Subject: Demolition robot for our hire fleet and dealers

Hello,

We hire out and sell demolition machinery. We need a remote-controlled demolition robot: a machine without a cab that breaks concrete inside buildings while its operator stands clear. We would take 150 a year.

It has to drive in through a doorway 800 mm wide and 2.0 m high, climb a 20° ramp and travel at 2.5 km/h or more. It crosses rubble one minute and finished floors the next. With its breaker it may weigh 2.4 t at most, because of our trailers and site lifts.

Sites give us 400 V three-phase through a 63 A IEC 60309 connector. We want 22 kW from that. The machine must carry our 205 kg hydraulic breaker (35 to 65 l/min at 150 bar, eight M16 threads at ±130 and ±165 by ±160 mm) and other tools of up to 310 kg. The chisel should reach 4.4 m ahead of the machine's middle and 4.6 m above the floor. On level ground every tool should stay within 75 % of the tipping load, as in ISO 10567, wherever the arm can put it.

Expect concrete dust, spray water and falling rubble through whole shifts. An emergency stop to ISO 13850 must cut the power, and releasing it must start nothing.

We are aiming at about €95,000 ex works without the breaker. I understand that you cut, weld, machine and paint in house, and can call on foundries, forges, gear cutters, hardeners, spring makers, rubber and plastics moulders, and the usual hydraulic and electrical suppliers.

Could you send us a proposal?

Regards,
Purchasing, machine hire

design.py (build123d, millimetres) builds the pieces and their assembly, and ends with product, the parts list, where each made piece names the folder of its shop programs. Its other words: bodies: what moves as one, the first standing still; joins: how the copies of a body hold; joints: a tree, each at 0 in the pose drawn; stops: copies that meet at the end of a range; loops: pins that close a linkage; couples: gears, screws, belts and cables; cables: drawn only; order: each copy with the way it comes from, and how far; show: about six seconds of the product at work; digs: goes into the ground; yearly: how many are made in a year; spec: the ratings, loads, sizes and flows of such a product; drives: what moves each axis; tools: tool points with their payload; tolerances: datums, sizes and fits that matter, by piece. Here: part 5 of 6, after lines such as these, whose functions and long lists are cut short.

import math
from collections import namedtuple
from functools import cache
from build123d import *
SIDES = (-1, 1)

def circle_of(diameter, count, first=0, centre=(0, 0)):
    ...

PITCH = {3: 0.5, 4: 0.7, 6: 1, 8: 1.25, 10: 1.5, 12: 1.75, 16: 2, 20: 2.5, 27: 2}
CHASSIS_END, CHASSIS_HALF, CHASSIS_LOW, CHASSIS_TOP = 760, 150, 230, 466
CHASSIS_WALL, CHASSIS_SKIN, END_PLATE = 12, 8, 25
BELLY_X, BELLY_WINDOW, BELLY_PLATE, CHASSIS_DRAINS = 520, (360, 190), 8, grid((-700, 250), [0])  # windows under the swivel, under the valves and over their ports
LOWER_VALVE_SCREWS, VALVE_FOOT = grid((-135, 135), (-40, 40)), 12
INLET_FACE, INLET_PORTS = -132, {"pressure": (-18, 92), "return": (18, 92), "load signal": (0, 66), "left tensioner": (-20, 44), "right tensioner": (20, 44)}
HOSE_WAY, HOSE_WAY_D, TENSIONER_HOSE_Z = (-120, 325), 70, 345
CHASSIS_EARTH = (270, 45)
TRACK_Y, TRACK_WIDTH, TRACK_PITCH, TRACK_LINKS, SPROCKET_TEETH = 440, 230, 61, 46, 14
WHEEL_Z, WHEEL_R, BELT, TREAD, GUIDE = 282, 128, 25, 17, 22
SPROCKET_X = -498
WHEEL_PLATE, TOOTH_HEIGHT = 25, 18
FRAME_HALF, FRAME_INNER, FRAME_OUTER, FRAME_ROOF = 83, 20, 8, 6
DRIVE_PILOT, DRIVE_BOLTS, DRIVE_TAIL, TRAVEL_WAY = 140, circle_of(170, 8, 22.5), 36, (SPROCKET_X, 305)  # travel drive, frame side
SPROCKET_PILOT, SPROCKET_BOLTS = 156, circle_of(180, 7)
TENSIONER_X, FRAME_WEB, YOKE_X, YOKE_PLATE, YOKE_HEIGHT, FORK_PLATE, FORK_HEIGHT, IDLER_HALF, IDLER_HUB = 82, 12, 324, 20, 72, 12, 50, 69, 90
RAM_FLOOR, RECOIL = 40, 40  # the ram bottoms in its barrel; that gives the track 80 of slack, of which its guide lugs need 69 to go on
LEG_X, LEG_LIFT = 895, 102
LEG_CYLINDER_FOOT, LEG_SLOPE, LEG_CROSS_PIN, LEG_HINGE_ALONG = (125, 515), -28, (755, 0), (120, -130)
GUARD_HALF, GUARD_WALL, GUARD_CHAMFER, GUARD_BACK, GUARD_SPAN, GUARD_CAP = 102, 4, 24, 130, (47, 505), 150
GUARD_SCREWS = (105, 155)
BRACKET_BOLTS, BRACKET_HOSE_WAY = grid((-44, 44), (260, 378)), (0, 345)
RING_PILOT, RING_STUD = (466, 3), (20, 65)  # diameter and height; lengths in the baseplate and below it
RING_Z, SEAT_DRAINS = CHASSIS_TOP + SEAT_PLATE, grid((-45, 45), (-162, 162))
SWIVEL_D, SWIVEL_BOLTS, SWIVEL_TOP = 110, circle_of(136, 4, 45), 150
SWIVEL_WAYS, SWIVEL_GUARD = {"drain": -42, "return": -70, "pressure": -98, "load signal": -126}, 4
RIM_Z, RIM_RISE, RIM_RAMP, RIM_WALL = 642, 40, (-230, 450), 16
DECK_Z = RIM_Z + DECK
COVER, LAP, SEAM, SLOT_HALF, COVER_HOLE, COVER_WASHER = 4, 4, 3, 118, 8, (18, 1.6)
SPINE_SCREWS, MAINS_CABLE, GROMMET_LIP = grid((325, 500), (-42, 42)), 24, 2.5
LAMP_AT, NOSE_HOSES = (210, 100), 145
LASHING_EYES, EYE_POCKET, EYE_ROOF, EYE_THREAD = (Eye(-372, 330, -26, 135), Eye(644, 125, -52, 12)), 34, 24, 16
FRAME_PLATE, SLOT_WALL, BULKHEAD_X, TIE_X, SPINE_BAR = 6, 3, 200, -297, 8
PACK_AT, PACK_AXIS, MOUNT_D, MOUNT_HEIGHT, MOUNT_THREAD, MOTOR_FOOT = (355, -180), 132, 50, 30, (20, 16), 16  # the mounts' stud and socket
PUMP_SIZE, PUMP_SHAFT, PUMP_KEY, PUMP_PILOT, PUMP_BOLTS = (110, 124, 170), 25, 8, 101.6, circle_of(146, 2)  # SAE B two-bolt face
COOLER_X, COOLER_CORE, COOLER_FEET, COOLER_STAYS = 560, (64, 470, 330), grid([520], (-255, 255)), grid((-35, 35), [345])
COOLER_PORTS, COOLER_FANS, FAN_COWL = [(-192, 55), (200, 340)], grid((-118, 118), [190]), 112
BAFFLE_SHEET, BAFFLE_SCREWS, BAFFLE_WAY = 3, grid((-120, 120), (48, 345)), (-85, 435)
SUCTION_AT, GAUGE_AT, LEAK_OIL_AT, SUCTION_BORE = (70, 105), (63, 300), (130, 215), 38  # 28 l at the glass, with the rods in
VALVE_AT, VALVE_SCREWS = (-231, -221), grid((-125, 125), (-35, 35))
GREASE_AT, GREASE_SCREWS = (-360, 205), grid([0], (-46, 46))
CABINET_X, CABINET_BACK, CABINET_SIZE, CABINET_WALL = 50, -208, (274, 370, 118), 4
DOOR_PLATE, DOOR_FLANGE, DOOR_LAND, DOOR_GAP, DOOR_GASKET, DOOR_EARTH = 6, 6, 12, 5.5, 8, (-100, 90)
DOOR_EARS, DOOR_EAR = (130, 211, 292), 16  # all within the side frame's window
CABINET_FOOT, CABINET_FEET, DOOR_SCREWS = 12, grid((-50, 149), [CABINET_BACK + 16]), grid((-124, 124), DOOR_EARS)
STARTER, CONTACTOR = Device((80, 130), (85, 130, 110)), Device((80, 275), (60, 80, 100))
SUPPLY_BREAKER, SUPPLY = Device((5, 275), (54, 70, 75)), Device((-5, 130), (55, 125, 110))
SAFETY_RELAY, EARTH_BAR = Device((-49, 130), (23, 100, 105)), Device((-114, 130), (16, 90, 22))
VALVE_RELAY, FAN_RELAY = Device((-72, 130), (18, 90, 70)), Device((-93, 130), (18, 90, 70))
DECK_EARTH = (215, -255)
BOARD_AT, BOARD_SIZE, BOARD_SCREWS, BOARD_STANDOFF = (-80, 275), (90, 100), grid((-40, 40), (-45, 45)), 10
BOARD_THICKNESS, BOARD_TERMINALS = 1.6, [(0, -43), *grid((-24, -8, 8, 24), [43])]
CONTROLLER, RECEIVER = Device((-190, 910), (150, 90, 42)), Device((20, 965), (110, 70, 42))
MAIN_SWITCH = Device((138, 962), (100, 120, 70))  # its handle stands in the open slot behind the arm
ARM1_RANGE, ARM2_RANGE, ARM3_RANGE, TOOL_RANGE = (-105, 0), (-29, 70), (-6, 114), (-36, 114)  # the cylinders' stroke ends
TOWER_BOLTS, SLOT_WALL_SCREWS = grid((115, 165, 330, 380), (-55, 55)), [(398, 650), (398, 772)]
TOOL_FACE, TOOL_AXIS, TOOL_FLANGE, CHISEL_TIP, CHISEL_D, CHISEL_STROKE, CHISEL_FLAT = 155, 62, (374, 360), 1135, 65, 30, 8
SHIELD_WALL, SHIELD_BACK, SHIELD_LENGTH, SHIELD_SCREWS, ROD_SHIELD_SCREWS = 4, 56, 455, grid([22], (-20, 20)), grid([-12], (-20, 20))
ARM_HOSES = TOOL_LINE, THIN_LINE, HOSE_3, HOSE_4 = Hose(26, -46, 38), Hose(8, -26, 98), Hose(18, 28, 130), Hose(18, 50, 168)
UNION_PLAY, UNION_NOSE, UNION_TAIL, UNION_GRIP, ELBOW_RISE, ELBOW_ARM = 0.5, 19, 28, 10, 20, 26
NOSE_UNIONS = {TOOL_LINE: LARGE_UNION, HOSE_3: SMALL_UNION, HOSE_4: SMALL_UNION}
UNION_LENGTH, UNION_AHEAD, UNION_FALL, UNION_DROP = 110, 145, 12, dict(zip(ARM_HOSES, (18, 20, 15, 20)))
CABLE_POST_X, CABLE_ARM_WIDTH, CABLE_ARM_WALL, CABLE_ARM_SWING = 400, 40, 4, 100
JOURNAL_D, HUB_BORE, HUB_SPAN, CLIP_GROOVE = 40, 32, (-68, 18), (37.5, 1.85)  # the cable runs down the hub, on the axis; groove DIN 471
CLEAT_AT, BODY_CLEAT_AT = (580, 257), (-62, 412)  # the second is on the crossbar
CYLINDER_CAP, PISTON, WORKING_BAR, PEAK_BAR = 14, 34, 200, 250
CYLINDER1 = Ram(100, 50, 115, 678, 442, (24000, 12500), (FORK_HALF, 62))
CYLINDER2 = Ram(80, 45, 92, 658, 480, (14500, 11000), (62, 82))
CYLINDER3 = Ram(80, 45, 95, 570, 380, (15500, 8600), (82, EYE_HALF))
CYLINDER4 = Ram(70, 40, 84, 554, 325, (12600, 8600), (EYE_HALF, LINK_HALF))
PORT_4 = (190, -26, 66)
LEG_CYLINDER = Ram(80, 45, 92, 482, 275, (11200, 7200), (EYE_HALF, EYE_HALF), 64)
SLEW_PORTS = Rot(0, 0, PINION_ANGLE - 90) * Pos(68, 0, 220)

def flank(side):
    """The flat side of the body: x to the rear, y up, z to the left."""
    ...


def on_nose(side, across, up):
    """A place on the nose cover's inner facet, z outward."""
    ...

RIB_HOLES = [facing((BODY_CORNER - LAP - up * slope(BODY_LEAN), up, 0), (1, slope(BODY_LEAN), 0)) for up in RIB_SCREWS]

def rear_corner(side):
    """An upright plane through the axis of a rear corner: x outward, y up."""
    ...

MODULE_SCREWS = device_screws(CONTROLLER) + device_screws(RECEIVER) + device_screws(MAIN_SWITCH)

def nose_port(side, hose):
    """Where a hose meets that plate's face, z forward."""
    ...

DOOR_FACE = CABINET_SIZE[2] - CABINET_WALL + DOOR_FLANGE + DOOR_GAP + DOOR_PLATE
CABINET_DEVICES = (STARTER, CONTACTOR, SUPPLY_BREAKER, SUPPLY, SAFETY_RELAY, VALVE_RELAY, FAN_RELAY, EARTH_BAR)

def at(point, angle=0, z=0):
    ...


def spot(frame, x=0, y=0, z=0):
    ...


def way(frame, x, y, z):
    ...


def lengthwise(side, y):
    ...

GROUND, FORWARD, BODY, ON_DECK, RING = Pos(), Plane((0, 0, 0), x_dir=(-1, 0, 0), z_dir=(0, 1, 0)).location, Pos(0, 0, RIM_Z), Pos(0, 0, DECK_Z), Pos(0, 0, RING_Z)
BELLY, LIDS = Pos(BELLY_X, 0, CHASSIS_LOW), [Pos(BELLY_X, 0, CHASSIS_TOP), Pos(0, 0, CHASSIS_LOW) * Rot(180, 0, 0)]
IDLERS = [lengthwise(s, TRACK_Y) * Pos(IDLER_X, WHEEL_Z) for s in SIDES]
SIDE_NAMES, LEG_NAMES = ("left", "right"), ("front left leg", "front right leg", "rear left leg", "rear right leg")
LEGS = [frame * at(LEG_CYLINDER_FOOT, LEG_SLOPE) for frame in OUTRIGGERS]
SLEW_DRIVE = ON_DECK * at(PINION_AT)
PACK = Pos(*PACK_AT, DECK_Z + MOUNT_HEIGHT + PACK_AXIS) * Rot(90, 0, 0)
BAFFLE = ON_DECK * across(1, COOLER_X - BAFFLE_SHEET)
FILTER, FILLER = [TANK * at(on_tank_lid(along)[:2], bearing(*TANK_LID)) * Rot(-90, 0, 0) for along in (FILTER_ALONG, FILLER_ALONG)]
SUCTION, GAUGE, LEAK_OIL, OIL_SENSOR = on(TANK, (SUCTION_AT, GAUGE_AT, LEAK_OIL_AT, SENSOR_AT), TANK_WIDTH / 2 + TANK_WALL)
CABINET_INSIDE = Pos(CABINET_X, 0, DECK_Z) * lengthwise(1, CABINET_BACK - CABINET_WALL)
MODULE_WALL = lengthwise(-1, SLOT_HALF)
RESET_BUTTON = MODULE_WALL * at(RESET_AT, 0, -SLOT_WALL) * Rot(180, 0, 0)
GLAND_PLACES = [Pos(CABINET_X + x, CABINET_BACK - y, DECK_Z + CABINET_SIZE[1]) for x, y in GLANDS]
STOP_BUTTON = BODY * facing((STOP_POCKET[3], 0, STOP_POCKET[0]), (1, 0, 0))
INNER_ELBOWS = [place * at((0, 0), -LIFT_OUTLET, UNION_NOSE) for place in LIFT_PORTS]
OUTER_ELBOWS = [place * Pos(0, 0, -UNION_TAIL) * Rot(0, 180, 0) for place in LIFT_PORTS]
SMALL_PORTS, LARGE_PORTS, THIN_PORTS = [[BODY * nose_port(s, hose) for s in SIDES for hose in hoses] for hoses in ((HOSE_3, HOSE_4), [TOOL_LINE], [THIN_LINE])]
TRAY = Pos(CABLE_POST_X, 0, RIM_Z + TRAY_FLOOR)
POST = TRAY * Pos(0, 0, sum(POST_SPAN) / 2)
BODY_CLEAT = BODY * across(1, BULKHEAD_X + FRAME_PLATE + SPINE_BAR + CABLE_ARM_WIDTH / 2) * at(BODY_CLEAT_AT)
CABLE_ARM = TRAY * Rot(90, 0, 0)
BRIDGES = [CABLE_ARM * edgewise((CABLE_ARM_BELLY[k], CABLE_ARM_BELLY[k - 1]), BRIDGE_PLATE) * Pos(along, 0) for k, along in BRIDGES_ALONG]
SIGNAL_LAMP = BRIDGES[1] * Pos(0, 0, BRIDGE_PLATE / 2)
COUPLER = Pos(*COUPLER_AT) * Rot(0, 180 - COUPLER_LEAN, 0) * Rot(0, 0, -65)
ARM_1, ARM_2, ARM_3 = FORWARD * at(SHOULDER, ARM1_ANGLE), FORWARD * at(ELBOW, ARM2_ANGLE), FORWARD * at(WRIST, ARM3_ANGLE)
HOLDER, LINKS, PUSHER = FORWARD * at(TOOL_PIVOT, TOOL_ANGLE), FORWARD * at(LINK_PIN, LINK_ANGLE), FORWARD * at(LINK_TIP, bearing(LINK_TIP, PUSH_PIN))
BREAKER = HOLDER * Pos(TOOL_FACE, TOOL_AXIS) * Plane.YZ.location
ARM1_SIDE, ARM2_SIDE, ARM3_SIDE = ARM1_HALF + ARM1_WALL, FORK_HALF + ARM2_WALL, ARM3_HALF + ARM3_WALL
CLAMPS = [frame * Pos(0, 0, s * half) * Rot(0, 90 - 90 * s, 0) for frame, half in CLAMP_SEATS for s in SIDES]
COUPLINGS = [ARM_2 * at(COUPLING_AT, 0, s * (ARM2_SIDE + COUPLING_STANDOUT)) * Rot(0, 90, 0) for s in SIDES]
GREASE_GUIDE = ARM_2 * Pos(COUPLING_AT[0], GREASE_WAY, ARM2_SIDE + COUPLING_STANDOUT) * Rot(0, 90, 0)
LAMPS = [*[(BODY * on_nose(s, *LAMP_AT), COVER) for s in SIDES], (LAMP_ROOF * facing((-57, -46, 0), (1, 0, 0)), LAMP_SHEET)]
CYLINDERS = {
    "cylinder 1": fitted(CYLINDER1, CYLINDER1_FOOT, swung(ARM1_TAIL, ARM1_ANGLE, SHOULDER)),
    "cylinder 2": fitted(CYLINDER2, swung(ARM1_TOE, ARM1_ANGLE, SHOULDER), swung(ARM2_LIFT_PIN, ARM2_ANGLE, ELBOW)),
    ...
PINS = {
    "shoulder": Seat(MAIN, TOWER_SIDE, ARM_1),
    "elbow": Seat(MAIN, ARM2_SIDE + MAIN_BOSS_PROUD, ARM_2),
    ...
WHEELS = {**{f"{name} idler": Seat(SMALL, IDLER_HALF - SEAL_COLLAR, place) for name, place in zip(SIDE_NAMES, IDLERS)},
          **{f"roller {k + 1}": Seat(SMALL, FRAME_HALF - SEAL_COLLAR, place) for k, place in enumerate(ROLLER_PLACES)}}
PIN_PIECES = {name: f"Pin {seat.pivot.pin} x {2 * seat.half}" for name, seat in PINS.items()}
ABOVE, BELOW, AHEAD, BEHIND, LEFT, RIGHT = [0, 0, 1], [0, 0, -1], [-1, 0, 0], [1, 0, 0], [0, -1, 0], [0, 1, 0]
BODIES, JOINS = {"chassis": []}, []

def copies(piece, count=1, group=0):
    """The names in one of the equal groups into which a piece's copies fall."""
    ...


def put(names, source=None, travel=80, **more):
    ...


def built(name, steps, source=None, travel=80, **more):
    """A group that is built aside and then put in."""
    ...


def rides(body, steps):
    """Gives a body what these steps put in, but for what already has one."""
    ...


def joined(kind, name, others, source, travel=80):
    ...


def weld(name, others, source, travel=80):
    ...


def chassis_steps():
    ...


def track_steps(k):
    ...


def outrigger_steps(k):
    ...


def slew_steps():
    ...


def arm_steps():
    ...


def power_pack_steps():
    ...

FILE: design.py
def tank_steps():
    wrapper, sides = ["Tank wrapper-1"], ["Tank inner side-1", "Tank outer side-1"]
    lid = way(FILTER, 0, 0, 1)
    floor = ["Tank floor-1"]
    tank = put(floor) + weld("Tank socket-4", floor, BELOW) + weld("Tank baffle-1", floor, ABOVE) + weld(*wrapper, floor, ABOVE, 300)
    tank += weld(sides[0], wrapper + floor, LEFT) + weld(sides[1], wrapper + floor, RIGHT)
    tank += weld("Tank socket-1", sides[:1], LEFT) + weld("Tank socket-2", sides[:1], LEFT) + weld("Tank socket-3", wrapper, lid) + weld("Filter flange-1", wrapper, lid)
    tank += weld("Suction nipple-1", sides[:1], LEFT) + weld("Tank socket-5", sides[:1], LEFT) + weld("Tank tube-1", sides, RIGHT, 230)
    tank += put("Drain plug-1", BELOW) + put(["Leak oil nipple-1", "Sight glass-1", "Oil sensor-1"], LEFT) + put(["Breather-1", "Return filter-1"], lid, 260) + put(copies("Filter screw", 2), lid)
    steps = built("tank", tank, path=[[0, 0, 100], [0, 330, 0]]) + put(copies("Deck screw", 10)[6:], ABOVE, 520)
    steps += put("Upper valve block-1", ABOVE, 330) + put(copies("Upper valve screw", 4), ABOVE, 160)
    return rides("body", steps + put("Grease pump-1", ABOVE, 380) + put(copies("Grease pump screw", 2), ABOVE, 240))


def cabinet_steps():
    shell = ["Cabinet shell-1"]
    box = put(shell) + weld("Cabinet end-1", shell, BEHIND) + weld("Cabinet end-2", shell, AHEAD) + weld("Cabinet foot-1", shell, RIGHT) + weld("Cabinet foot-2", shell, RIGHT)
    box += weld("Cabinet flange-1", shell + copies("Cabinet end", 2), LEFT) + put(copies("Cable gland", 3), ABOVE) + put(copies("Gland nut", 3), BELOW, 40)
    box += put("Soft starter-1", path=[[-DOOR_EAR, 0, 0], [0, -200, 0]]) + put("Earth bar-1", path=[[DOOR_EAR, 0, 0], [0, -200, 0]])
    box += put(["Contactor-1", "Supply circuit breaker-1", "Power supply-1", "Safety relay-1", "Valve relay-1", "Fan relay-1"], LEFT, 200)
    box += put(copies("Device screw", 2 * len(CABINET_DEVICES)), LEFT, 150)
    box += put(copies("Board standoff", 4), LEFT, 200) + put("Fuse board-1", path=[[0, -80, 0], [DOOR_EAR, 0, 0], [0, -120, 0]]) + put(copies("Board screw", 4), LEFT, 200)
    box += joined("glue", "Door gasket-1", ["Cabinet flange-1"], LEFT) + put(copies("Door spacer", len(DOOR_SCREWS)), LEFT)
    return rides("body", built("cabinet", box, ABOVE, 500) + put([*copies("Cabinet screw", 2), "Deck earth stud-1"], ABOVE, 500))


def lamp_steps(k):
    place = LAMPS[k][0]
    return put(f"Work lamp-{k + 1}", way(place, 0, 0, 1)) + put(f"Lamp nut-{k + 1}", way(place, 0, 0, -1))


def hood_frame_steps():
    steps = []
    for k, s in enumerate(SIDES):
        wall, bulkhead, tie = [f"{piece}-{k + 1}" for piece in ("Slot wall", "Bulkhead", "Frame tie")]
        out = [0, s, 0]
        frame = put(wall) + weld(bulkhead, [wall], BEHIND) + weld(tie, [wall], out) + weld(f"Side frame-{k + 1}", [bulkhead, tie], out) + weld(f"Frame foot-{k + 1}", [bulkhead], BEHIND)
        nose = f"{SIDE_NAMES[k].capitalize()} nose plate-1"
        forward, back = [way(THIN_PORTS[k], 0, 0, end) for end in (1, -1)]
        frame += weld(nose, [wall], out) + joined("snap", f"Grommet 18-{k + 1}", [nose], forward)
        frame += put([*copies("Bulkhead union 18", 2, k), f"Bulkhead union 24-{k + 1}"], forward) + put([*copies("Union nut 18", 2, k), f"Union nut 24-{k + 1}"], back, 40)
        if s < 0:
            frame += put(copies("Bulkhead union 18", 2, 2), RIGHT) + put(copies("Union nut 18", 2, 2), LEFT) + put(copies("Swivel elbow", 2), LEFT)
            frame += put(["Controller-1", "Radio receiver-1", "Main switch-1"], ABOVE, 250) + put(copies("Module screw", len(MODULE_SCREWS)), path=[[0, -100, 0], [0, 0, 260]])
            frame += put([*copies("Module nut", len(MODULE_SCREWS)), "Switch handle-1", "Reset button-1"], RIGHT) + put("Reset button nut-1", LEFT)
        steps += built(f"{SIDE_NAMES[k]} hood frame", frame, path=[[0, 0, 4], [0, 17.5 * s, 0], [0, 0, 480], [0, 300 * s, 0]])
        steps += put(f"Deck screw-{k + 3}", ABOVE, 520) + put(copies("Slot wall bolt", len(SLOT_WALL_SCREWS), k), out, 22)
    steps += put(copies("Swivel elbow", 2, 1), path=[[0, 15, 0], [0, 0, 25], [0, 70, 0], [800, 0, 0]])
    door = put("Cabinet door-1") + put("Door earth stud-1", RIGHT)
    return rides("body", steps + built("door", door, path=[[0, -10, 0], [0, 0, 520]]) + put(copies("Door screw", len(DOOR_SCREWS)), LEFT))


def cover_steps():
    bar = put("Spine bar-1") + weld("Crossbar-1", ["Spine bar-1"], BELOW) + weld("Cable post-1", ["Spine bar-1"], ABOVE)
    bar += joined("press", "Hub bush-1", ["Cable post-1"], BELOW) + joined("press", "Hub bush-2", ["Cable post-1"], ABOVE)
    bar += put(copies("Stop screw", 2), ABOVE) + put([*copies("Stop nut", 2), "Cable cleat-2"], BELOW) + put("Body cleat screw-1", AHEAD)
    steps = built("spine bar", bar, path=[[0, 0, 34], [100, 0, 70], [400, 0, 0]]) + put(copies("Crossbar screw", 2), BEHIND, 40)
    steps += put(copies("Spine bar bolt", 2), path=[[-40, 0, 0], [0, -150, 0], [0, 0, 250]])
    tail = put("Tail cover-1") + put("Emergency stop button-1", BEHIND, 100) + put("Stop button nut-1", AHEAD, 130)
    steps += put(copies("Tail standoff", 2), BEHIND, 120) + built("tail", tail, BEHIND, 180) + put(copies("Cover screw", 2, 9), BEHIND)
    steps += put("Spine cover-1", path=[[0, 0, 30], [550, 0, 0]]) + put(copies("Cover screw", 18)[14:], ABOVE, 90) + cable_arm_steps()
    for k, s in enumerate(SIDES):
        side, out = SIDE_NAMES[k].capitalize(), [0, s, 0]
        rear = put(f"{side} rear cover-1") + joined("glue", f"{side} louvre-1", [f"{side} rear cover-1"], AHEAD, 260)
        nose = put(f"{side} nose cover-1") + lamp_steps(k)
        steps += built(f"{SIDE_NAMES[k]} rear cover", rear, [1, s, 0], 250) + built(f"{SIDE_NAMES[k]} nose", nose, [-1, s, 0], 250)
        steps += put(copies("Cover screw", 2, 10 + k), way(on_nose(s, *LAMP_AT), 0, 0, 1)) + put(copies("Cover screw", 2, 12 + k), way(rear_corner(s) * RIB_HOLES[0], 0, 0, 1))
        steps += put(f"{side} side panel-1", out) + put(copies("Cover screw", 7, k), way(flank(s), 0, 0, -s))
        steps += put(f"{side} top cover-1", [0, s, 0.4], 330) + put(copies("Top cover screw", 2, k), way(flank(s), 0, 0, -s))
    return rides("body", steps)


def arm_fitting_steps():
    steps = []
    for k, clamp in enumerate(CLAMPS):
        out = way(clamp, 0, 0, 1)
        steps += rides("arm 1" if k < 2 else "arm 2", put(f"Hose clamp-{k + 1}", ABOVE if k < 2 else out, 150) + put(copies("Clamp screw", 2, k), out))
    for k, s in enumerate(SIDES):
        out = [0, s, 0]
        steps += put(f"{SIDE_NAMES[k].capitalize()} coupling bracket-1", out) + put(copies("Arm fitting bolt", 2, k), out)
        steps += put(f"Tool coupling-{k + 1}", way(ARM_2, 1, 0, 0)) + put(f"Coupling nut-{k + 1}", way(ARM_2, -1, 0, 0)) + put(f"Hose end-{k + 1}", way(ARM_2, -1, 0, 0))
        steps += put(f"Coupling visor-{k + 1}", out) + put(copies("Arm fitting bolt", 2, k + 2), out)
    steps += joined("snap", "Grease line grommet-1", ["Right coupling bracket-1"], way(ARM_2, 1, 0, 0))
    lamp = put("Lamp post-1") + weld("Lamp roof-1", ["Lamp post-1"], ABOVE, 120) + lamp_steps(2)
    return rides("arm 2", steps + built("arm lamp", lamp, LEFT, 260) + put(copies("Arm fitting bolt", 2, 4), LEFT))

def cable_arm_steps():
    back, base = ["Cable arm back-1"], ["Stop plate-1"]
    fork = put(base) + [step for piece in ("Cable arm hub-1", *copies("Cable arm cheek", 2)) for step in weld(piece, base, ABOVE, 100)]
    fork += joined("press", "Mains grommet-1", ["Cable arm hub-1"], BELOW) + joined("press", "Mains grommet-2", ["Cable arm hub-1"], ABOVE)
    arm = put(back) + weld("Cable arm side-1", back, RIGHT) + weld("Cable arm side-2", back, LEFT)
    arm += [step for bridge in copies("Cable arm bridge", len(BRIDGES)) for step in weld(bridge, copies("Cable arm side", 2), BELOW)]
    arm += put([*copies("Cable arm spacer", 2), "Cable cleat-1"], BELOW) + built("cable arm fork", fork, BELOW)
    for k, source in enumerate((RIGHT, LEFT)):
        arm += put([*copies("Cable arm bolt", 2, k), f"Cleat screw-{k + 1}"], source)
    arm += put("Signal lamp-1", way(SIGNAL_LAMP, 0, 0, 1), 110)
    steps = built("cable arm", arm, ABOVE, 100) + put("Hub circlip-1", path=[[0, 0, -30], [0, -200, 0], [0, 0, 200]])
    JOINS.append(["Hub circlip-1", "Cable arm hub-1", "snap"])
    JOINS.append(["Mains coupler-1", "Mains plug-1", "press"])  # pushed together and locked by a bayonet ring; both hang from the cleat by their cable
    return rides("cable arm", steps + put("Mains plug-1", BEHIND) + put("Mains coupler-1", way(COUPLER, 0, 0, 1), 140))


ORDER = [*chassis_steps(), *track_steps(0), *track_steps(1), *outrigger_steps(0), *outrigger_steps(1), *slew_steps(), *arm_steps(),
         *tank_steps(), *cabinet_steps(), *hood_frame_steps(), *power_pack_steps(), *cover_steps(), *arm_fitting_steps()]


# ---------------------------------------------------------------- joints and drives
def hinge(moves, base, frame, span=None, name=None, **more):
    return {"name": name or moves, "type": "hinge", "on": base, "moves": moves, "at": spot(frame), "axis": way(frame, 0, 0, 1), **({"range": list(span)} if span else {}), **more}


def loop(first, second, frame):
    return {"between": [first, second], "at": spot(frame), "axis": way(frame, 0, 0, 1)}


# Each cylinder: the body of its foot, the body that it moves, whether it lifts by pulling, its lever, degrees a second.
# The levers are those under the greatest load: at full reach, and with the feet down. There the heaviest tool asks
# 18.2, 13.7, 5.5 and 2.4 kN m of the arm's axes, and 12 kN m of the leg beneath it.
CYLINDER_WORK = {
    "cylinder 1": ("body", "arm 1", True, 176, 20),
    "cylinder 2": ("arm 1", "arm 2", False, 173, 25),
    "cylinder 3": ("arm 2", "arm 3", False, 134, 35),
    "cylinder 4": ("arm 3", "tool", True, 142, 50),
    **{f"{name} cylinder": ("chassis", name, False, -LEG_HINGE_ALONG[1], 22) for name in LEG_NAMES},
}
JOINTS = [
    hinge("body", "chassis", RING, name="slew"),
    hinge("arm 1", "body", ARM_1, ARM1_RANGE),
    hinge("arm 2", "arm 1", ARM_2, ARM2_RANGE),
    hinge("arm 3", "arm 2", ARM_3, ARM3_RANGE),
    hinge("tool", "arm 3", HOLDER, TOOL_RANGE),
    hinge("side links", "arm 3", LINKS),
    hinge("push link", "side links", PUSHER),
    {"name": "chisel", "type": "slide", "on": "tool", "moves": "chisel", "at": spot(BREAKER, z=700), "axis": way(BREAKER, 0, 0, -1), "range": [0, CHISEL_STROKE]},
    *[hinge(name, "chassis", PINS[name].place, (0, LEG_LIFT)) for name in LEG_NAMES],
    *[hinge(f"{side} sprocket", "chassis", lengthwise(s, TRACK_Y) * Pos(SPROCKET_X, WHEEL_Z), name=f"{side} track") for side, s in zip(SIDE_NAMES, SIDES)],
    *[{"name": f"{side} recoil", "type": "slide", "on": "chassis", "moves": f"{side} fork", "at": spot(place, -65), "axis": AHEAD, "range": [0, RECOIL],
       "holds_by": [f"Tensioner barrel-{k + 1}", f"Tensioner ram-{k + 1}"]} for k, (side, place) in enumerate(zip(SIDE_NAMES, IDLERS))],
    *[hinge(name, name.replace("idler", "fork") if "idler" in name else "chassis", seat.place) for name, seat in WHEELS.items()],
    hinge("slew pinion", "body", SLEW_DRIVE),
    hinge("pump shaft", "body", PACK),
    hinge("cable arm", "body", POST, (-CABLE_ARM_SWING, CABLE_ARM_SWING), holds_by="load"),  # the trailing cable swings it between its stops
]
LOOPS = [loop("push link", "tool", PINS["push"].place)]
DRIVES = [
    {"joint": "slew", "by": ["Slew motor-1", "Slew motor shaft-1"], "rated": 3600, "peak": 4600, "speed": 36, "brake": True},
    *[{"joint": f"{side} track", "by": [f"Travel motor-{k + 1}", f"Travel hub-{k + 1}"], "rated": 1300, "peak": 1600, "speed": 350, "brake": True} for k, side in enumerate(SIDE_NAMES)],
    {"joint": "pump shaft", "by": ["Motor stator-1", "Motor rotor-1"], "rated": 72, "peak": 200, "speed": 17400},
    {"joint": "chisel", "by": ["Breaker body-1", "Chisel-1"], "rated": 12000, "peak": 20000, "speed": 1500},  # a piston strikes it; these are the forces that it is pressed on with
]
for cylinder, (base, joint, pulls, lever, speed) in CYLINDER_WORK.items():
    (ram, foot, eye), barrel, rod = CYLINDERS[cylinder], f"{cylinder} barrel", f"{cylinder} rod"
    run_out = (eye.position - foot.position).length - ram.closed
    rated, peak = [round(math.pi / 4 * (ram.bore ** 2 - pulls * ram.rod ** 2) * bar / 10 * lever / 1000, -2) for bar in (WORKING_BAR, PEAK_BAR)]
    JOINTS += [hinge(barrel, base, foot),
               {"name": cylinder, "type": "slide", "on": barrel, "moves": rod, "at": spot(foot, ram.closed - 50), "axis": way(foot, 1, 0, 0), "range": [-run_out, ram.stroke - run_out]}]
    LOOPS.append(loop(rod, "side links" if joint == "tool" else joint, eye))
    DRIVES.append({"joint": joint, "by": [BODIES[barrel][0], BODIES[rod][0]], "rated": rated, "peak": peak, "speed": speed, "brake": True})  # the brake is a load-holding valve


# ---------------------------------------------------------------- hoses and cables
RUBBER, GUARD_SLEEVE, GREY_SHEATH, EARTH_SHEATH, ZINC = "#2e2c2d rubber", "#636162 rubber", "#9a9894 rubber", "#9ab42a rubber", "zinc steel"


def held(body, frame, *points):
    """Points (x, y, z) of a frame that a body carries; three more numbers give the direction there."""
    return [(body, spot(frame, *point[:3]), way(frame, *point[3:]) if point[3:] else None) for point in points]


def inside(*points):
    return held("body", GROUND, *points)


def below(*points):
    return held("chassis", GROUND, *points)


def run(diameter, stops, finish=RUBBER):
    places = [Vector(point) for _, point, _ in stops]
    ways = [(after - here).normalized() + (here - before).normalized() for before, here, after in
            zip([2 * places[0] - places[1], *places], places, [*places[1:], 2 * places[-1] - places[-2]])]
    return {"d": diameter, "finish": finish, "through": [[body, point, list(Vector(given or found).normalized())] for (body, point, given), found in zip(stops, ways)]}


def valve_port(centre, screws, section):
    return centre + (section - 2.5) * (2 * screws[-1][0] - 26) / 6.5


# Cylinder 1's loops, 465 and 428 long, lie one within the other; they bend most with the cylinder closed, on over three diameters
LIFT_LOOPS = [[(-69, 166, -79, -0.95, -0.6, 0), (-119, 89, -53, 0, -1, 0.65), (-77, 39, -3, 1, -0.25, 0.55), (16, 60, 6, 1, 0.6, -0.4)],
              [(-37, 156, -75, -0.95, -0.15, 0.25), (-92, 120, -33, -0.35, -0.9, 1), (-74, 73, 19, 1, -0.75, 0.75), (-1, 56, 34, 0.95, 0.1, -0.15)]]
PORT_Z, LOWER_PORT_Z = DECK_Z + 126, CHASSIS_LOW + 126


def upper_port(section, side, diameter, *direction):
    return inside((valve_port(VALVE_AT[0], VALVE_SCREWS, section), VALVE_AT[1] + 25 * side, PORT_Z + diameter / 2, *direction))


def through_union(side, hose):
    place = CLAMPS[side > 0] * Pos(-side * UNION_AHEAD, hose.across + UNION_DROP[hose], hose.d / 2 + 6) * Rot(0, 0, -side * UNION_FALL)
    return held("arm 1", place, *[(s * side * UNION_LENGTH / 2, 0, 0, side, 0, 0) for s in SIDES])


def up_the_arm(side, hose):
    """Out of the nose, round its loop to a union, through the clamp on arm 1, close by the elbow's pin, where its way hardly changes, and through those on arm 2."""
    port = BODY * nose_port(side, hose)
    x, y, z = spot(port)
    grooves = [held(body, clamp, (0, hose.across, hose.d / 2, side, 0, 0)) for body, clamp in zip(("arm 1", "arm 2", "arm 2"), CLAMPS[side > 0::2])]
    nose = held("body", port, (0, 0, UNION_NOSE * (hose in NOSE_UNIONS), 0, 0, 1)) + inside((x - 122 + hose.up / 6, y - 8 * side, z + 135 - hose.up / 4))
    elbow = held("arm 1", ARM_1, (775 + hose.across / 4, 10, side * (ARM2_SIDE + 44 + hose.up / 12)))
    elbow += held("arm 2", ARM_2, (290, 0.7 * hose.across - 12, side * (ARM2_SIDE + 30 + hose.d / 2)))
    return nose + through_union(side, hose) + grooves[0] + elbow + grooves[1] + grooves[2]


def to_the_nose(section, side, hose):
    """The fixed hose from the valves to its union in the nose."""
    z, union = RIM_Z + hose.up, held("body", BODY * nose_port(side, hose), (0, 0, -UNION_TAIL, 0, 0, 1))
    if side < 0:
        return run(hose.d, upper_port(section, side, hose.d, -1, 0, 0.9 * section) + union)
    return run(hose.d, upper_port(section, side, hose.d, 0, 1, 0) + inside((-310 + 8 * section, 30, 675 + 22 * section), (-334 + 6 * section, 112, 675 + 26 * section), (-405, 148, z - 14 * section)) + union)


def lift_hoses(k):
    """Cylinder 1: a fixed hose to the slot wall, and from there a loop that hangs between the tower's cheeks and unrolls as the barrel swings forward."""
    side = SIDES[k]
    fixed = upper_port(4, side, 18, 1, 0.7, 0.4 + 0.2 * side) + held("body", OUTER_ELBOWS[k], (ELBOW_ARM, 0, ELBOW_RISE, -1, 0, 0))
    moving = held("body", INNER_ELBOWS[k], (ELBOW_ARM, 0, ELBOW_RISE, 1, 0, 0))
    moving += held("cylinder 1 barrel", CYLINDERS["cylinder 1"].foot, *LIFT_LOOPS[k], (85, 74, 13 * side, 1, 0, 0))
    return [run(18, fixed), run(18, moving)]


def arm_hoses(side):
    coupling, flank_z = COUPLINGS[side > 0], side * (ARM2_SIDE + 9)
    tool = up_the_arm(side, TOOL_LINE) + held("arm 2", ARM_2, (885, -46, side * (ARM2_SIDE + 34))) + held("arm 2", coupling, (0, 0, -100, 0, 0, 1))
    third = up_the_arm(side, HOSE_3) + held("arm 2", ARM_2, (895, -8, flank_z + 2 * side), (965, -14, side * 24, 0, 0, -side))
    fourth = up_the_arm(side, HOSE_4) + held("arm 2", ARM_2, (880, 28, flank_z + 14 * side), (1150, 25, flank_z + 2 * side), (1390, 46, flank_z + 14 * side),
                                                                           (1540, 44, flank_z + 30 * side), (1645, -22, flank_z + 27 * side))
    x, y, z = PORT_4
    fourth += held("cylinder 4 barrel", CYLINDERS["cylinder 4"].foot, (x, y, side * z, 1, 0.1, -0.1 * side))
    second = upper_port(3, side, 18, 0, 1, 0.5 * (side < 0)) + inside((-245 - 10 * side, -105, 715 - 8 * side), (-330, -10 + 14 * side, 672), (-470, 14 * side, 652, -1, 0, 0))
    second += held("cylinder 2 barrel", CYLINDERS["cylinder 2"].foot, (85, 64, 14 * side, 1, 0, 0))
    slew = upper_port(5, side, 16, 1, 0.6 - 0.4 * side, 1) + inside((-92, -188 + 9 * side, 765 + 7 * side)) + held("body", SLEW_DRIVE * SLEW_PORTS, (0, -14 * side, 0, -1, 0, 0.4))
    unions = [run(hose.d + 8, through_union(side, hose), ZINC) for hose in (TOOL_LINE, HOSE_3, HOSE_4)]  # crimped ends and their nuts, as one sleeve
    return [run(TOOL_LINE.d, tool), *[run(18, stops) for stops in (second, third, fourth)], run(16, slew), *unions,
            *[to_the_nose(section, side, hose) for section, hose in enumerate(NOSE_UNIONS)], *lift_hoses(side > 0)]


def tool_loop(side, *points):
    start, end = held("arm 2", COUPLINGS[side > 0], (0, 0, 215, 0, 0, 1)), held("tool", BREAKER, (45, side * 168, -10, -0.2, 0, 1), (45, side * 126, 116, 0, -0.5 * side, 1))
    return run(34, start + held("arm 3", GROUND, *points) + end, GUARD_SLEEVE)


LOWER_SECTIONS = [*SIDE_NAMES, *LEG_NAMES]  # a section for each track and each leg


def lower_port(section, side, *direction):
    return below((valve_port(BELLY_X, LOWER_VALVE_SCREWS, LOWER_SECTIONS.index(section)), 25 * side, LOWER_PORT_Z + 7, *direction))


def inlet_port(name):
    return held("chassis", BELLY, (INLET_FACE, *INLET_PORTS[name], -1, 0, 0))


def swivel_port(name, angle):
    return held("chassis", RING * Rot(0, 0, angle), (SWIVEL_D / 2, 0, SWIVEL_WAYS[name], -1, 0, 0))


def to_travel_motor(side, along, up):
    x, z = TRAVEL_WAY
    return below(*[(x + along, side * y, z + up, 0, side, 0) for y in (CHASSIS_HALF, TRACK_Y - FRAME_HALF - DRIVE_TAIL)])


def travel_hose(side, port):
    """port: 1 is the section's port on the motor's side, -1 its other."""
    (x, z), lane = TRAVEL_WAY, side * (82 + 12 * port)
    stops = lower_port(SIDE_NAMES[side > 0], side * port, -0.6, side, 0.5 - 0.4 * port) + below((300, lane, 378 - 10 * port), (-200, lane, z - 5), (x + 90, lane, z - 5, -1, 0, 0))
    return run(18, stops + to_travel_motor(side, 14 * port, -5))


def leak_hose(side):
    return run(10, below((-SWIVEL_D / 2, side * 6, RING_Z + SWIVEL_WAYS["drain"], -1, 0, -0.3), (-220, side * 25, 360), (-420, side * 55, 326)) + to_travel_motor(side, 0, 19))


def tensioner_hose(side):
    (x, z), y = HOSE_WAY, side * TRACK_Y
    stops = below((150, side * 70, 280), (x + 70, side * 112, z - 30), (x, side * 170, z, 0, side, 0), (x, side * 350, z, 0, side, 0),
                  (x + 90, y, TENSIONER_HOSE_Z, 1, 0, 0), (TENSIONER_X + 30, y, TENSIONER_HOSE_Z, 1, 0, 0))
    return run(10, inlet_port(f"{SIDE_NAMES[side > 0]} tensioner") + stops)


def leg_hose(k, port):
    end, side = SIDES[k // 2], SIDES[k % 2]
    y, z, x = 8 * side, BRACKET_HOSE_WAY[1] - 8 * port, end * (LEG_X - 9 * port)
    past_swivel = [(380, side * 100, 420 - 8 * port), (-100, side * 80, 410 - 8 * port)] if end < 0 else [(665, 3 * y, z + 45)]
    stops = lower_port(LEG_NAMES[k], side * port, end, side * (end < 0), 0.9 - 0.3 * port) + below(*past_swivel, (end * 755, y, z, end, 0, 0), (end * 842, y, z, end, 0, 0), (x, 1.4 * y, 392, 0, 0.1 * side, 1),
                                                                                            (x, side * 45, 418), (x, side * 72, 455), (x, side * 76, 545))
    return run(14, stops + held(f"{LEG_NAMES[k]} cylinder barrel", LEGS[k], (85, 60, -9 * port * end * side, 1, 0, 0)))


def cooler_port(k, *direction):
    y, z = COOLER_PORTS[k]
    return (COOLER_X, y, DECK_Z + z, *direction)


def terminal(frame, device, end, across=0, outward=True):
    """The terminals on a unit's upper (1) or lower (-1) step."""
    (x, y), (_, high, deep) = device
    return held("body", frame, (x + across, y + end * 0.4 * high, 0.7 * deep, 0, end if outward else -end, 0.8 if outward else -0.8))


def in_cabinet(*points):
    return held("body", CABINET_INSIDE, *points)


def gland(k, upward):
    return held("body", GLAND_PLACES[k], (0, 0, 8, 0, 0, upward))


def board_terminal(k, outward=True):
    x, y = BOARD_TERMINALS[k]
    return held("body", CABINET_INSIDE * at(BOARD_AT), (x, y + math.copysign(6.5, y), BOARD_STANDOFF + BOARD_THICKNESS + 3, 0, 1, 0.6 if outward else -0.6))


def lamp_stud(k, body):
    return held(body, LAMPS[k][0], (0, 0, -18, 0, 0, 1))


def from_controller(across, end=-1):
    return terminal(MODULE_WALL, CONTROLLER, end, across)


def out_of_cabinet(lane):
    """One of the nine ways through the first gland's insert."""
    x, y = [(0, 0), *circle_of(20, 8)][lane]
    return held("body", GLAND_PLACES[0], (x, y, -14, 0, 0, 1), (x, y, 28, 0, 0, 1))


def to_module(lane, device, across):
    return out_of_cabinet(lane) + inside(((device.at[0] + across - 40) / 2, -215, 1000 + 3 * lane)) + terminal(MODULE_WALL, device, 1, across, False)


PUMP_FRONT, VALVE_REAR, ALLEY = PACK_AT[0] - PUMP_SIZE[0] / 2, VALVE_AT[0] + VALVE_SCREWS[-1][0] - 13, CABINET_BACK + 16
HOSES = [
    *arm_hoses(-1), *arm_hoses(1),
    tool_loop(-1, (-1590, -140, 2152), (-1862, -140, 2048), (-2034, -140, 1793), (-1944, -145, 1509)),
    tool_loop(1, (-1540, 150, 2135), (-1570, 150, 1990), (-1408, 140, 1817), (-1294, 140, 1625), (-1394, 170, 1450), (-1590, 170, 1390)),
    # Grease for the chisel; its free loop has a guard sleeve, and starts beside the tool's coupling, so that it reaches with arm 3 stretched
    run(THIN_LINE.d, inside((GREASE_AT[0] - 30, GREASE_AT[1], 640, -1, -0.3, 0.3), (-450, 168, 715)) + up_the_arm(1, THIN_LINE)
        + held("arm 2", ARM_2, (1000, -42, ARM2_SIDE + 6), (1300, -52, ARM2_SIDE + 16)) + held("arm 2", GREASE_GUIDE, (0, 0, GROMMET_LIP, 0, 0, 1))),
    run(22, held("arm 2", GREASE_GUIDE, (0, 0, GROMMET_LIP, 0, 0, 1)) + held("arm 2", ARM_2, (1550, -62, 156, 1, -0.15, 0.35), (1635, -155, 190, 0, -1, 0.1), (1540, -250, 180, -1, -0.1, -0.15))
        + held("arm 3", GROUND, (-1190, 145, 1800), (-1104, 138, 1580), (-1170, 145, 1435), (-1350, 195, 1335))
        + held("tool", BREAKER, (-35, 132, 135, 0.3, -1, 0.3)), GUARD_SLEEVE),
    # Suction, pressure, return to the cooler, cooler to filter
    run(SUCTION_BORE + 10, held("body", SUCTION, (0, 0, 45, 0, 0, 1)) + inside((108, 5, 728), (146, -60, 774), (163, -119, 794), (198, -176, 794), (PUMP_FRONT, -262, 778, 1, -0.5, 0))),
    run(26, inside((PUMP_FRONT, -230, 716, -1, 0.3, 0), (190, ALLEY, 700), (83, ALLEY, 672), (VALVE_REAR, ALLEY, 668, -1, 0, 0))),
    run(26, inside((VALVE_REAR, ALLEY, 632, 1, 0, 0), (83, ALLEY, 636), (190, ALLEY, 662, 1, 0, 0), (350, ALLEY - 20, 640), cooler_port(0, 1, 0, 0))),
    run(26, inside(cooler_port(1, -1, 0, 0.4), (400, 225, 1005), (BULKHEAD_X, 240, 1046, -1, 0, 0)) + held("body", FILTER, (35, 0, 37, -1, 0, 0))),
    # Load signal from the valves to the pump's regulator
    run(10, inside((VALVE_REAR, ALLEY - 4, 690, 1, 0, 0.2), (83, ALLEY - 6, 715), (150, ALLEY - 7, 790), (205, ALLEY - 10, 836), (270, -255, 842), (PACK_AT[0] - 25, -290, 830, 1, -0.3, 0))),
    # Leak oil: the pump's case and, through the swivel, the travel motors' cases drain to the tank; the two lines share a tee
    run(18, inside((PACK_AT[0] - 20, -220, 809, -0.2, 0, 1), (295, -180, 882), (230, -85, 885), (160, 10, 840)) + held("body", LEAK_OIL, (0, 0, 38, 0, 0, -1))),
    run(12, inside((30, 38, 627, 1, 0.5, 0.2), (135, 52, 680), (150, 55, 770)) + held("body", LEAK_OIL, (0, 0, 38, 0, 0, -1))),
    *[leak_hose(side) for side in SIDES],
    # Pressure, return and load signal through the swivel: a track or leg calls up the pump through the upper block's shuttle valve
    *[run(18, inside((VALVE_REAR, -175, z + 30, 1, 0.4, 0), (-50, -118, z + 12), (-18, -45, z, 0.4, 1, 0))) for z in (603, 627)],
    run(10, inside((VALVE_REAR, -178, 684, 1, 0.5, 0), (-45, -125, 676), (8, -92, 640), (18, -45, 615, 0, 1, -0.2))),
    *[run(diameter, inlet_port(name) + swivel_port(name, angle)) for name, diameter, angle in (("pressure", 22, -15), ("return", 22, 15), ("load signal", 10, 0))],
    *[travel_hose(side, port) for side in SIDES for port in SIDES],
    *[tensioner_hose(side) for side in SIDES],
    *[leg_hose(k, port) for k in range(4) for port in SIDES],
]
MAINS_ROUTE = (held("cable arm", COUPLER, (0, 0, 0, 0, 0, -1))
               + held("cable arm", CABLE_ARM, (716, 140, 0), (675, 228, 0), (*CLEAT_AT, 0, -1, 0, 0), (430, 258, 0), (245, 165, 0), (45, 74, 0, -0.88, -0.47, 0), (0, HUB_SPAN[1], -2, 0, -1, 0))
               + held("body", TRAY, (0, 2, HUB_SPAN[0], 0, 0, -1)) + inside((325, 35, 962), (245, 30, 1015)) + held("body", BODY_CLEAT, (15, 0, 0, -1, 0, 0), (-15, 0, 0, -1, 0, 0))
               + inside((305, -165, 1005)) + held("body", MODULE_WALL * at(MAIN_SWITCH.at), (MAIN_SWITCH.size[0] / 2, -25, 45, -1, 0, 0)))
SWITCHED_ROUTE = held("body", MODULE_WALL * at(MAIN_SWITCH.at), (20, MAIN_SWITCH.size[1] / 2, 36, -0.5, 0.8, 0.5)) + inside((95, -212, 1050)) + held("body", GLAND_PLACES[1], (0, 0, 28, 0, 0, -1)) + gland(1, -1)
MOTOR_ROUTE = inside((BULKHEAD_X, -250, 1048), (340, -235, 1005), (378, -170, 925), (PACK_AT[0] + 20, PACK_AT[1] + 105, 900, 0, 1, 0))
FAN_LEADS = [(535, y, DECK_Z + z + FAN_COWL) for y, z in COOLER_FANS]
WIRES = [
    # 400 V: site lead, coupler, main switch, contactor, soft starter, motor; 5 x 10 mm2, in the cabinet drawn as one lead each
    run(28, held("cable arm", GROUND, (1900, 0, 14, -1, 0, 0), (1574, 0, 76), (1467, 0, 210), (1325, 0, 491)) + held("cable arm", COUPLER, (0, 0, 385, 0, 0, -1))),
    run(MAINS_CABLE, MAINS_ROUTE, GREY_SHEATH),
    run(MAINS_CABLE, SWITCHED_ROUTE, GREY_SHEATH),
    run(10, gland(1, -1) + in_cabinet((30, 335, 72)) + terminal(CABINET_INSIDE, CONTACTOR, 1, -10, False)),
    run(10, terminal(CABINET_INSIDE, CONTACTOR, -1, 10) + terminal(CABINET_INSIDE, STARTER, 1, 10, False)),
    run(10, terminal(CABINET_INSIDE, STARTER, 1, 34) + in_cabinet((122, 240, 70), (118, 315, 48)) + gland(2, 1)),
    run(22, gland(2, 1) + MOTOR_ROUTE),
    # Earth: the mains cable's core from the plug to the bar, and on to the motor, the door and the baseplate; from there through the slip ring's own way to the chassis, 10 mm2
    run(6, MAINS_ROUTE, EARTH_SHEATH),
    run(6, SWITCHED_ROUTE + in_cabinet((-28, 330, 55), (-36, 225, 45), (-85, 205, 35)) + terminal(CABINET_INSIDE, EARTH_BAR, 1, 0, False), EARTH_SHEATH),
    *[run(6, terminal(CABINET_INSIDE, EARTH_BAR, -1) + in_cabinet((-80, 40, deep), (100, 32, deep), (130, 90, deep, 0, 1, 0), (130, 290, deep, 0, 1, 0)) + gland(2, 1) + beyond, EARTH_SHEATH)
      for deep, beyond in ((22, MOTOR_ROUTE), (32, inside((143, -255, 998), (182, -262, 985), (222, -262, 930), (222, -262, 700), (*DECK_EARTH, DECK_Z + 16, 0, 0, -1))))],
    run(4, terminal(CABINET_INSIDE, EARTH_BAR, -1, -4) + in_cabinet((-118, 45, 65), (*DOOR_EARTH, DOOR_FACE - DOOR_PLATE - 8, 0, 1, 1)), EARTH_SHEATH),
    run(6, inside((*DECK_EARTH, DECK_Z + 12, -0.3, 1, 1.5), (BULKHEAD_X + 14, -200, 648), (BULKHEAD_X, -165, 656), (168, -115, 644), (138, -48, 650), (80, -44, 665), (21, -21, RING_Z + SWIVEL_TOP + 30, -1, 1, 0)), EARTH_SHEATH),
    run(6, below((0, 4, RING_Z - 160, 0, 0, -1), (60, 20, 268), (CHASSIS_EARTH[0] - 4, CHASSIS_EARTH[1], CHASSIS_LOW + CHASSIS_SKIN + 10, 1, 0, 0)), EARTH_SHEATH),
    # 24 V: the supply behind its own circuit breaker, and from the fuse board to the three relays and the controller
    run(10, terminal(CABINET_INSIDE, CONTACTOR, 1, -22) + in_cabinet((40, 322, 92)) + terminal(CABINET_INSIDE, SUPPLY_BREAKER, 1, 10, False)),
    run(6, terminal(CABINET_INSIDE, SUPPLY_BREAKER, -1, -10) + terminal(CABINET_INSIDE, SUPPLY, 1, 0, False)),
    run(6, terminal(CABINET_INSIDE, SUPPLY, 1, -18) + in_cabinet((-58, 205, 60)) + board_terminal(0, False)),
    *[run(5, board_terminal(k) + in_cabinet((-112 + 12 * k, 300, 85 - 10 * k), (relay.at[0] - 8, 230, 95 - 10 * k)) + terminal(CABINET_INSIDE, relay, 1, -5, False))
      for k, relay in enumerate((SAFETY_RELAY, VALVE_RELAY, FAN_RELAY), 1)],
    run(6, board_terminal(4) + to_module(1, CONTROLLER, 65)),
    # The valves' supply, through its relay
    run(6, terminal(CABINET_INSIDE, VALVE_RELAY, 1, 4) + in_cabinet((-72, 280, 78)) + to_module(5, CONTROLLER, 50)),
    # Stop circuit: from the button and the radio to the safety relay, and from it to the contactor, the soft starter's enable, the valve relay and the controller
    run(6, terminal(CABINET_INSIDE, SAFETY_RELAY, 1) + in_cabinet((-60, 280, 95)) + out_of_cabinet(6)
        + inside((30, -280, 1030), (BULKHEAD_X, -280, 1040), (420, -200, 1040)) + held("body", BAFFLE, (*BAFFLE_WAY, 0, 0, 0, 1)) + held("body", STOP_BUTTON, (0, 0, -47, 0, 0, 1))),
    run(5, terminal(CABINET_INSIDE, SAFETY_RELAY, 1, 8) + in_cabinet((-50, 280, 85)) + to_module(2, RECEIVER, -35)),
    run(5, terminal(CABINET_INSIDE, SAFETY_RELAY, 1, 5) + in_cabinet((0, 205, 120)) + terminal(CABINET_INSIDE, CONTACTOR, -1, -4, False)),
    run(5, terminal(CABINET_INSIDE, SAFETY_RELAY, -1, 5) + in_cabinet((0, 52, 100)) + terminal(CABINET_INSIDE, STARTER, -1, -25, False)),

    run(4, terminal(CABINET_INSIDE, SAFETY_RELAY, -1, -5) + in_cabinet((-66, 68, 78)) + terminal(CABINET_INSIDE, VALVE_RELAY, -1, 0, False)),
    run(5, terminal(CABINET_INSIDE, SAFETY_RELAY, 1, -9) + in_cabinet((-85, 280, 95)) + to_module(3, CONTROLLER, 38)),
    # Reset: from its button to the safety relay's monitored input. Start: from the controller to the soft starter's run input
    run(4, terminal(CABINET_INSIDE, SAFETY_RELAY, 1, -3) + in_cabinet((-66, 280, 104)) + out_of_cabinet(7) + inside((10, -208, 1015), (105, -204, 1015), (165, -200, 1042)) + held("body", RESET_BUTTON, (0, 0, -47, 0, 0, 1))),
    run(4, terminal(CABINET_INSIDE, STARTER, 1, -30) + in_cabinet((20, 225, 100), (-40, 290, 92)) + to_module(8, CONTROLLER, 72)),
    # 24 V and CAN to the radio; the switched supply to the valves and, with CAN through the slip ring, to the lower valves
    run(6, from_controller(65) + inside((-65, -180, 870)) + terminal(MODULE_WALL, RECEIVER, -1, -35, False)),
    run(10, from_controller(-30) + inside((-215, -250, 800), (-228, -288, DECK_Z + 75, 0, 0, -1))),
    run(8, from_controller(45) + inside((-95, -165, 840), (-10, -145, 850), (16, -105, 838), (14, -65, 760), (0, -30, RING_Z + SWIVEL_TOP + 40, 0, 1, -0.8))),
    run(8, below((0, -3, RING_Z - 160, 0, 0, -1), (70, -3, 266), (BELLY_X - 122, 0, 254, 1, 0, 0))),
    # Work lamps, grease pump and oil sensor
    run(6, from_controller(-65) + inside((-360, -215, 830), (-425, -236, 770)) + lamp_stud(0, "body")),
    run(6, from_controller(-45) + inside((-222, -165, 770), (-215, -100, 725), (-250, 30, 735), (-310, 118, 735), (-400, 168, 745), (-428, 222, 742)) + lamp_stud(1, "body")),
    run(THIN_LINE.d, from_controller(-55) + inside((-340, -150, 790), (-450, -145, 740)) + up_the_arm(-1, THIN_LINE)
        + held("arm 2", ARM_2, (835, 10, -132), (820, 110, -112), (748, 178, -45)) + lamp_stud(2, "arm 2")),
    run(6, from_controller(-38) + inside((-212, -160, 760), (-230, -100, 665), (-275, 30, 660), (-305, 118, 655), (GREASE_AT[0] + 21, GREASE_AT[1] - 21, 640, -1, 1, 0))),
    run(5, from_controller(30) + inside((-95, -174, 848), (5, -155, 866), (50, -115, 872), (55, 0, 830)) + held("body", OIL_SENSOR, (0, 0, 32, 0, 0, -1))),
    # The fan relay's coil, the fans and the signal lamp
    run(5, terminal(CABINET_INSIDE, FAN_RELAY, 1, 0) + in_cabinet((-112, 280, 70)) + to_module(4, CONTROLLER, 26)),
    run(7, terminal(CABINET_INSIDE, FAN_RELAY, 1, 5) + in_cabinet((-100, 280, 90)) + out_of_cabinet(0)
        + inside((30, -292, 1020), (BULKHEAD_X, -292, 1036), (430, -230, 980), (*FAN_LEADS[0], 0.5, 0, -1))),
    run(6, inside((*FAN_LEADS[0], -0.5, 1, 0.6), (515, 0, 902), (*FAN_LEADS[1], 0.5, 1, -0.6))),
    run(4, from_controller(10, 1) + inside((-60, -150, 1010), (60, -135, 1055), (BULKHEAD_X, -138, 1068), (350, -60, 1000)) + held("body", TRAY, (0, -12, HUB_SPAN[0], 0, 0, 1))
        + held("cable arm", CABLE_ARM, (0, HUB_SPAN[1], 12, 0, 1, 0), (40, 62, 15, 1, 0.5, 0), (215, 135, 14, 1, 0.5, 0)) + held("cable arm", SIGNAL_LAMP, (0, 0, -8, 0.8, 0, 1))),
]


# ---------------------------------------------------------------- pieces
STEEL = "structural steel S355"
ALLOY_STEEL = "alloy steel 42CrMo4"  # bought quenched and tempered
ORANGE, GREY, BLACK = "#ee5020 paint", "#55575a paint", "#26272a paint"
ORANGE_PLASTIC, GREY_PLASTIC = "#ee5020 plastic", "#4c4e52 plastic"


def made(material, finish, *names):
    return {name: {"folder": name.lower().replace(" ", "_"), "material": material, "finish": finish} for name in names}


def standard(size, *names):
    return {name: {"bought": size} for name in names}


def bought(name, grams, finish=BLACK, material="steel", threads=()):
    return {"bought": name, "material": material, "finish": finish, "grams": grams, "threads": list(threads)}


def tapped(size, depth, starts, inward, male=False, pitch=None):
    return [{"male": male, "d": size, "pitch": pitch or PITCH[size], "from": list(start), "to": list(Vector(start) + Vector(inward) * depth)} for start in starts]


def level(points, z):
    return [(x, y, z) for x, y in points]


def stud(size, length, pitch=1.5):
    return tapped(size, length, [(0, 0, 0)], BELOW, True, pitch)


def nut_thread(size, height):
    return tapped(size, height, [(0, 0, 0)], ABOVE, pitch=1.5)


def cylinder_pieces(name, ram, barrel_threads=(), rod_threads=()):
    sold = f"hydraulic cylinder {ram.bore}/{ram.rod} x {ram.stroke}, bushed eyes for 40 mm pins, 250 bar, with load-holding valve"
    barrel, rod = ram.grams
    return {f"{name} barrel": bought(sold, barrel, "#6b6a6e paint", threads=barrel_threads), f"{name} rod": bought(sold, rod, "chrome", threads=rod_threads)}


TRAVEL_DRIVE = "hydraulic travel motor 12 cm3 with planetary gearbox 37:1, 1600 N m at 250 bar, face seals and parking brake"
SLEW_RING = "four-point ball slewing bearing 550 x 56, sealed, internal gear module 5, 72 teeth"
SLEW_MOTOR = "hydraulic orbital motor 250 cm3, 900 N m, splined shaft ISO 14 8 x 32 x 38, with spring-applied brake 1000 N m and cross-port relief valves"
SWIVEL, SLIP_RING = "hydraulic swivel, 4 ways, 250 bar", "slip ring, a 63 A way for the protective earth and 4 ways for 24 V 10 A and CAN"
MOTOR = "two-pole induction motor 22 kW, 400 V 44 A, 2900 rpm, high-output long frame 132, feet, SAE B end shield and hollow shaft, with thermistors"
PISTON_PUMP = "axial piston pump 28 cm3, 3000 rpm, load sensing, 75 l/min, 250 bar, SAE B"
# 50 bar tension the track with 6.3 kN; behind its check valve the ram then stands 20 kN, over twice the rated track pull, before it recoils
TENSIONER = "hydraulic track tensioner, 40 mm ram, 40 mm recoil, 250 bar, with check valve, bleed screw and 0.2 l accumulator precharged to 160 bar"
HAMMER = "hydraulic breaker (percussion cylinder with piston, valve and accumulator), 200 kg class, 65 mm chisel, 35 to 65 l/min, 150 bar"
PIECES = {
    **made(STEEL, GREY, "Chassis side", "Chassis top", "Chassis floor", "Chassis end", "Chassis pad", "Chassis lid", "Ring seat", "Belly hatch", "Swivel guard", "Idler hub", "Tank baffle", "Cooler baffle", "Corner rib", "Stop plate",
           "Widener inner flange", "Widener outer flange", "Widener web", "Widener top", "Widener floor",
           "Track frame inner", "Track frame outer", "Track frame roof", "Track frame web", "Fork guide", "Track hatch", "Idler fork cheek", "Idler yoke", "Idler disc",
           "Bracket plate", "Bracket core", "Bracket neck", "Leg shell", "Leg belly", "Leg tip", "Leg sole", "Foot", "Leg guard", "Leg guard cap",
           "Bumper rail", "Tank floor", "Tank wrapper", "Tank inner side", "Tank outer side", "Tank tube", "Tank socket", "Filter flange", "Cabinet shell", "Cabinet end", "Cabinet foot", "Cabinet flange", "Cabinet door",
           "Side frame", "Bulkhead", "Slot wall", "Left nose plate", "Right nose plate", "Frame tie", "Frame foot", "Crossbar", "Spine bar", "Cable post", "Cable arm hub", "Cable arm side", "Cable arm back", "Cable arm bridge", "Cable arm cheek",
           "Tower base", "Tower cheek", "Holder cheek", "Holder plate", "Left coupling bracket", "Right coupling bracket", "Coupling visor",
           "Boss 40 x 20", "Boss 40 x 30", "Pivot tube 70 x 138"),
    **made(STEEL, ORANGE, "Arm 1 side", "Arm 1 front", "Arm 1 rear", "Arm 1 tail cap", "Arm 2 side", "Arm 2 back", "Arm 2 belly", "Arm 3 side", "Arm 3 back", "Arm 3 belly",
           "Barrel shield", "Rod shield", "Side link", "Push link plate", "Boss 50 x 25", "Boss 40 x 47", "Boss 40 x 25",
           "Pivot tube 80 x 172", "Pivot tube 80 x 212", "Pivot tube 70 x 212"),
    **made(STEEL, BLACK, "Lamp post", "Lamp roof"),
    **made(STEEL, ZINC, "Pinion washer", "Swivel driver"),
    **made("wear steel 450 HB", GREY, "Sprocket"),
    **made(ALLOY_STEEL, "blackened steel", *sorted(set(PIN_PIECES.values())), "Idler axle", "Roller axle", "Roller", "Seal collar", "Slew pinion", "Bracket dowel"),
    **made("phosphor bronze", "bronze", "Bush 50", "Bush 40"),
    **made("ductile iron", GREY, "Baseplate"),
    **made("ASA", ORANGE_PLASTIC, "Left top cover", "Right top cover", "Left side panel", "Right side panel"),
    **made("ASA", GREY_PLASTIC, "Left rear cover", "Right rear cover", "Left nose cover", "Right nose cover", "Spine cover", "Tail cover", "Left louvre", "Right louvre"),
    **made("aluminium 6061-T6", BLACK, "Hose clamp"),
    **made("foam", "black rubber", "Door gasket"),
    **made("FR4", "green plastic", "Fuse board"),

    # Every screw without a lock of its own goes in with medium-strength thread lock, for which there is no join; M12 and over are grade 10.9
    **standard("ISO4017 M8x12", "Track hatch bolt"),
    **standard("ISO4017 M8x14", "Arm fitting bolt"),
    **standard("ISO4017 M8x16", "Belly hatch bolt", "Chassis lid bolt", "Cooler baffle bolt"),
    **standard("ISO4017 M8x20", "Slot wall bolt", "Spine bar bolt"),
    **standard("ISO4017 M8x25", "Cable arm bolt"),
    **standard("ISO4017 M10x25", "Pinion bolt"),
    **standard("ISO4017 M12x30", "Widener bolt", "Roller bolt", "Pin bolt 40"),
    **standard("ISO4017 M12x40", "Inner roller bolt"),
    **standard("ISO4017 M16x30", "Pin bolt 50"),
    **standard("ISO4017 M16x35", "Tensioner bolt"),
    **standard("ISO4017 M20x200", "Bracket bolt"),
    **standard("ISO4762 M3x6", "Board screw"),
    **standard("ISO4762 M4x8", "Device screw"),
    **standard("ISO4762 M4x14", "Module screw"),
    **standard("ISO10511 M4", "Module nut"),
    **standard("ISO4762 M6x16", "Slip ring screw", "Crossbar screw"),
    **standard("ISO4762 M8x20", "Lower valve screw", "Filter screw", "Grease pump screw"),
    **standard("ISO4762 M8x25", "Cabinet screw", "Upper valve screw"),
    **standard("ISO4762 M8x30", "Clamp screw"),
    **standard("ISO4762 M10x25", "Deck screw"),
    **standard("ISO4762 M10x30", "Motor foot screw"),
    **standard("ISO4762 M10x35", "Travel motor screw", "Swivel screw"),
    **standard("ISO4762 M10x40", "Sprocket screw"),
    **standard("ISO4762 M12x25", "Stop screw"),
    **standard("ISO4762 M12x35", "Slew motor screw", "Pump screw"),
    **standard("ISO4762 M16x45", "Breaker screw"),
    **standard("ISO4762 M16x50", "Tower screw"),
    **standard("ISO4762 M16x55", "Inner ring screw"),
    **standard("ISO7380 M6x10", "Cleat screw"),
    **standard("ISO7380 M6x14", "Body cleat screw"),
    **standard("ISO7380 M6x20", "Door screw"),
    **standard("ISO7380 M8x16", "Shield screw"),
    **standard("ISO7380 M8x35", "Rail screw"),
    **standard("ISO7380 M10x20", "Leg guard screw"),
    **standard("ISO10642 M10x35", "Foot screw"),
    **standard("ISO10642 M12x35", "Idler screw", "Yoke screw"),
    **standard("ISO4032 M10", "Foot nut"),
    **standard("ISO4032 M12", "Stop nut"),
    **standard("ISO4032 M16", "Outer ring nut"),
    **standard("ISO4035 M16x1.5", "Lamp nut"),

    **cylinder_pieces("Cylinder 1", CYLINDER1),
    **cylinder_pieces("Cylinder 2", CYLINDER2),
    **cylinder_pieces("Cylinder 3", CYLINDER3),
    **cylinder_pieces("Cylinder 4", CYLINDER4, tapped(8, 16, [(x, SHIELD_BACK - SHIELD_WALL, z) for x, z in SHIELD_SCREWS], LEFT),
                      tapped(8, 16, [(x, SHIELD_BACK + 2, z) for x, z in ROD_SHIELD_SCREWS], LEFT)),
    **cylinder_pieces("Leg cylinder", LEG_CYLINDER, tapped(10, 20, [(x, GUARD_BACK - GUARD_WALL, 0) for x in GUARD_SCREWS], LEFT)),
    "Pin sleeve 50": bought("slit taper sleeve with washer for a 50 mm expanding pin", 130, "blackened steel"),
    "Pin sleeve 40": bought("slit taper sleeve with washer for a 40 mm expanding pin", 95, "blackened steel"),
    **{name: bought(f"button head screw M6 x {length} with captive large washer and nylon locking patch", 7, "blackened steel", threads=stud(6, length - COVER_WASHER[1], PITCH[6]))
       for name, length in (("Cover screw", 12), ("Top cover screw", 16))},
    "Grease nipple": bought("grease nipple DIN 71412 A M6", 3, ZINC, threads=stud(6, 6, PITCH[6])),
    "Lashing eye": bought("swivelling lifting and lashing eye bolt M16, grade 8, EN 1677-1, 1.5 t in any direction", 220, "#b8281e paint", threads=stud(EYE_THREAD, EYE_ROOF, PITCH[EYE_THREAD])),
    "Wheel seal": bought("rotary shaft seal DIN 3760 AS 55 x 72 x 8, NBR, with dust lip", 30, "black rubber", "rubber NBR"),
    "Outer ring stud": bought("stud DIN 939 M16 x 65, 10.9", 130, "blackened steel", threads=tapped(16, sum(RING_STUD), [(0, 0, RING_STUD[0])], BELOW, True)),
    "Rubber track": bought("rubber track 230 x 61 x 46 with steel cords and cores", 42000, "#3a3835 rubber", "rubber"),
    "Travel motor": bought(TRAVEL_DRIVE, 12000, threads=tapped(10, 20, level(DRIVE_BOLTS, -FRAME_HALF), ABOVE)),
    "Travel hub": bought(TRAVEL_DRIVE, 10000, threads=tapped(10, 16, level(SPROCKET_BOLTS, -WHEEL_PLATE / 2), BELOW)),
    "Tensioner barrel": bought(TENSIONER, 4000, threads=tapped(16, 26, [(0, 0, 0)], ABOVE)),
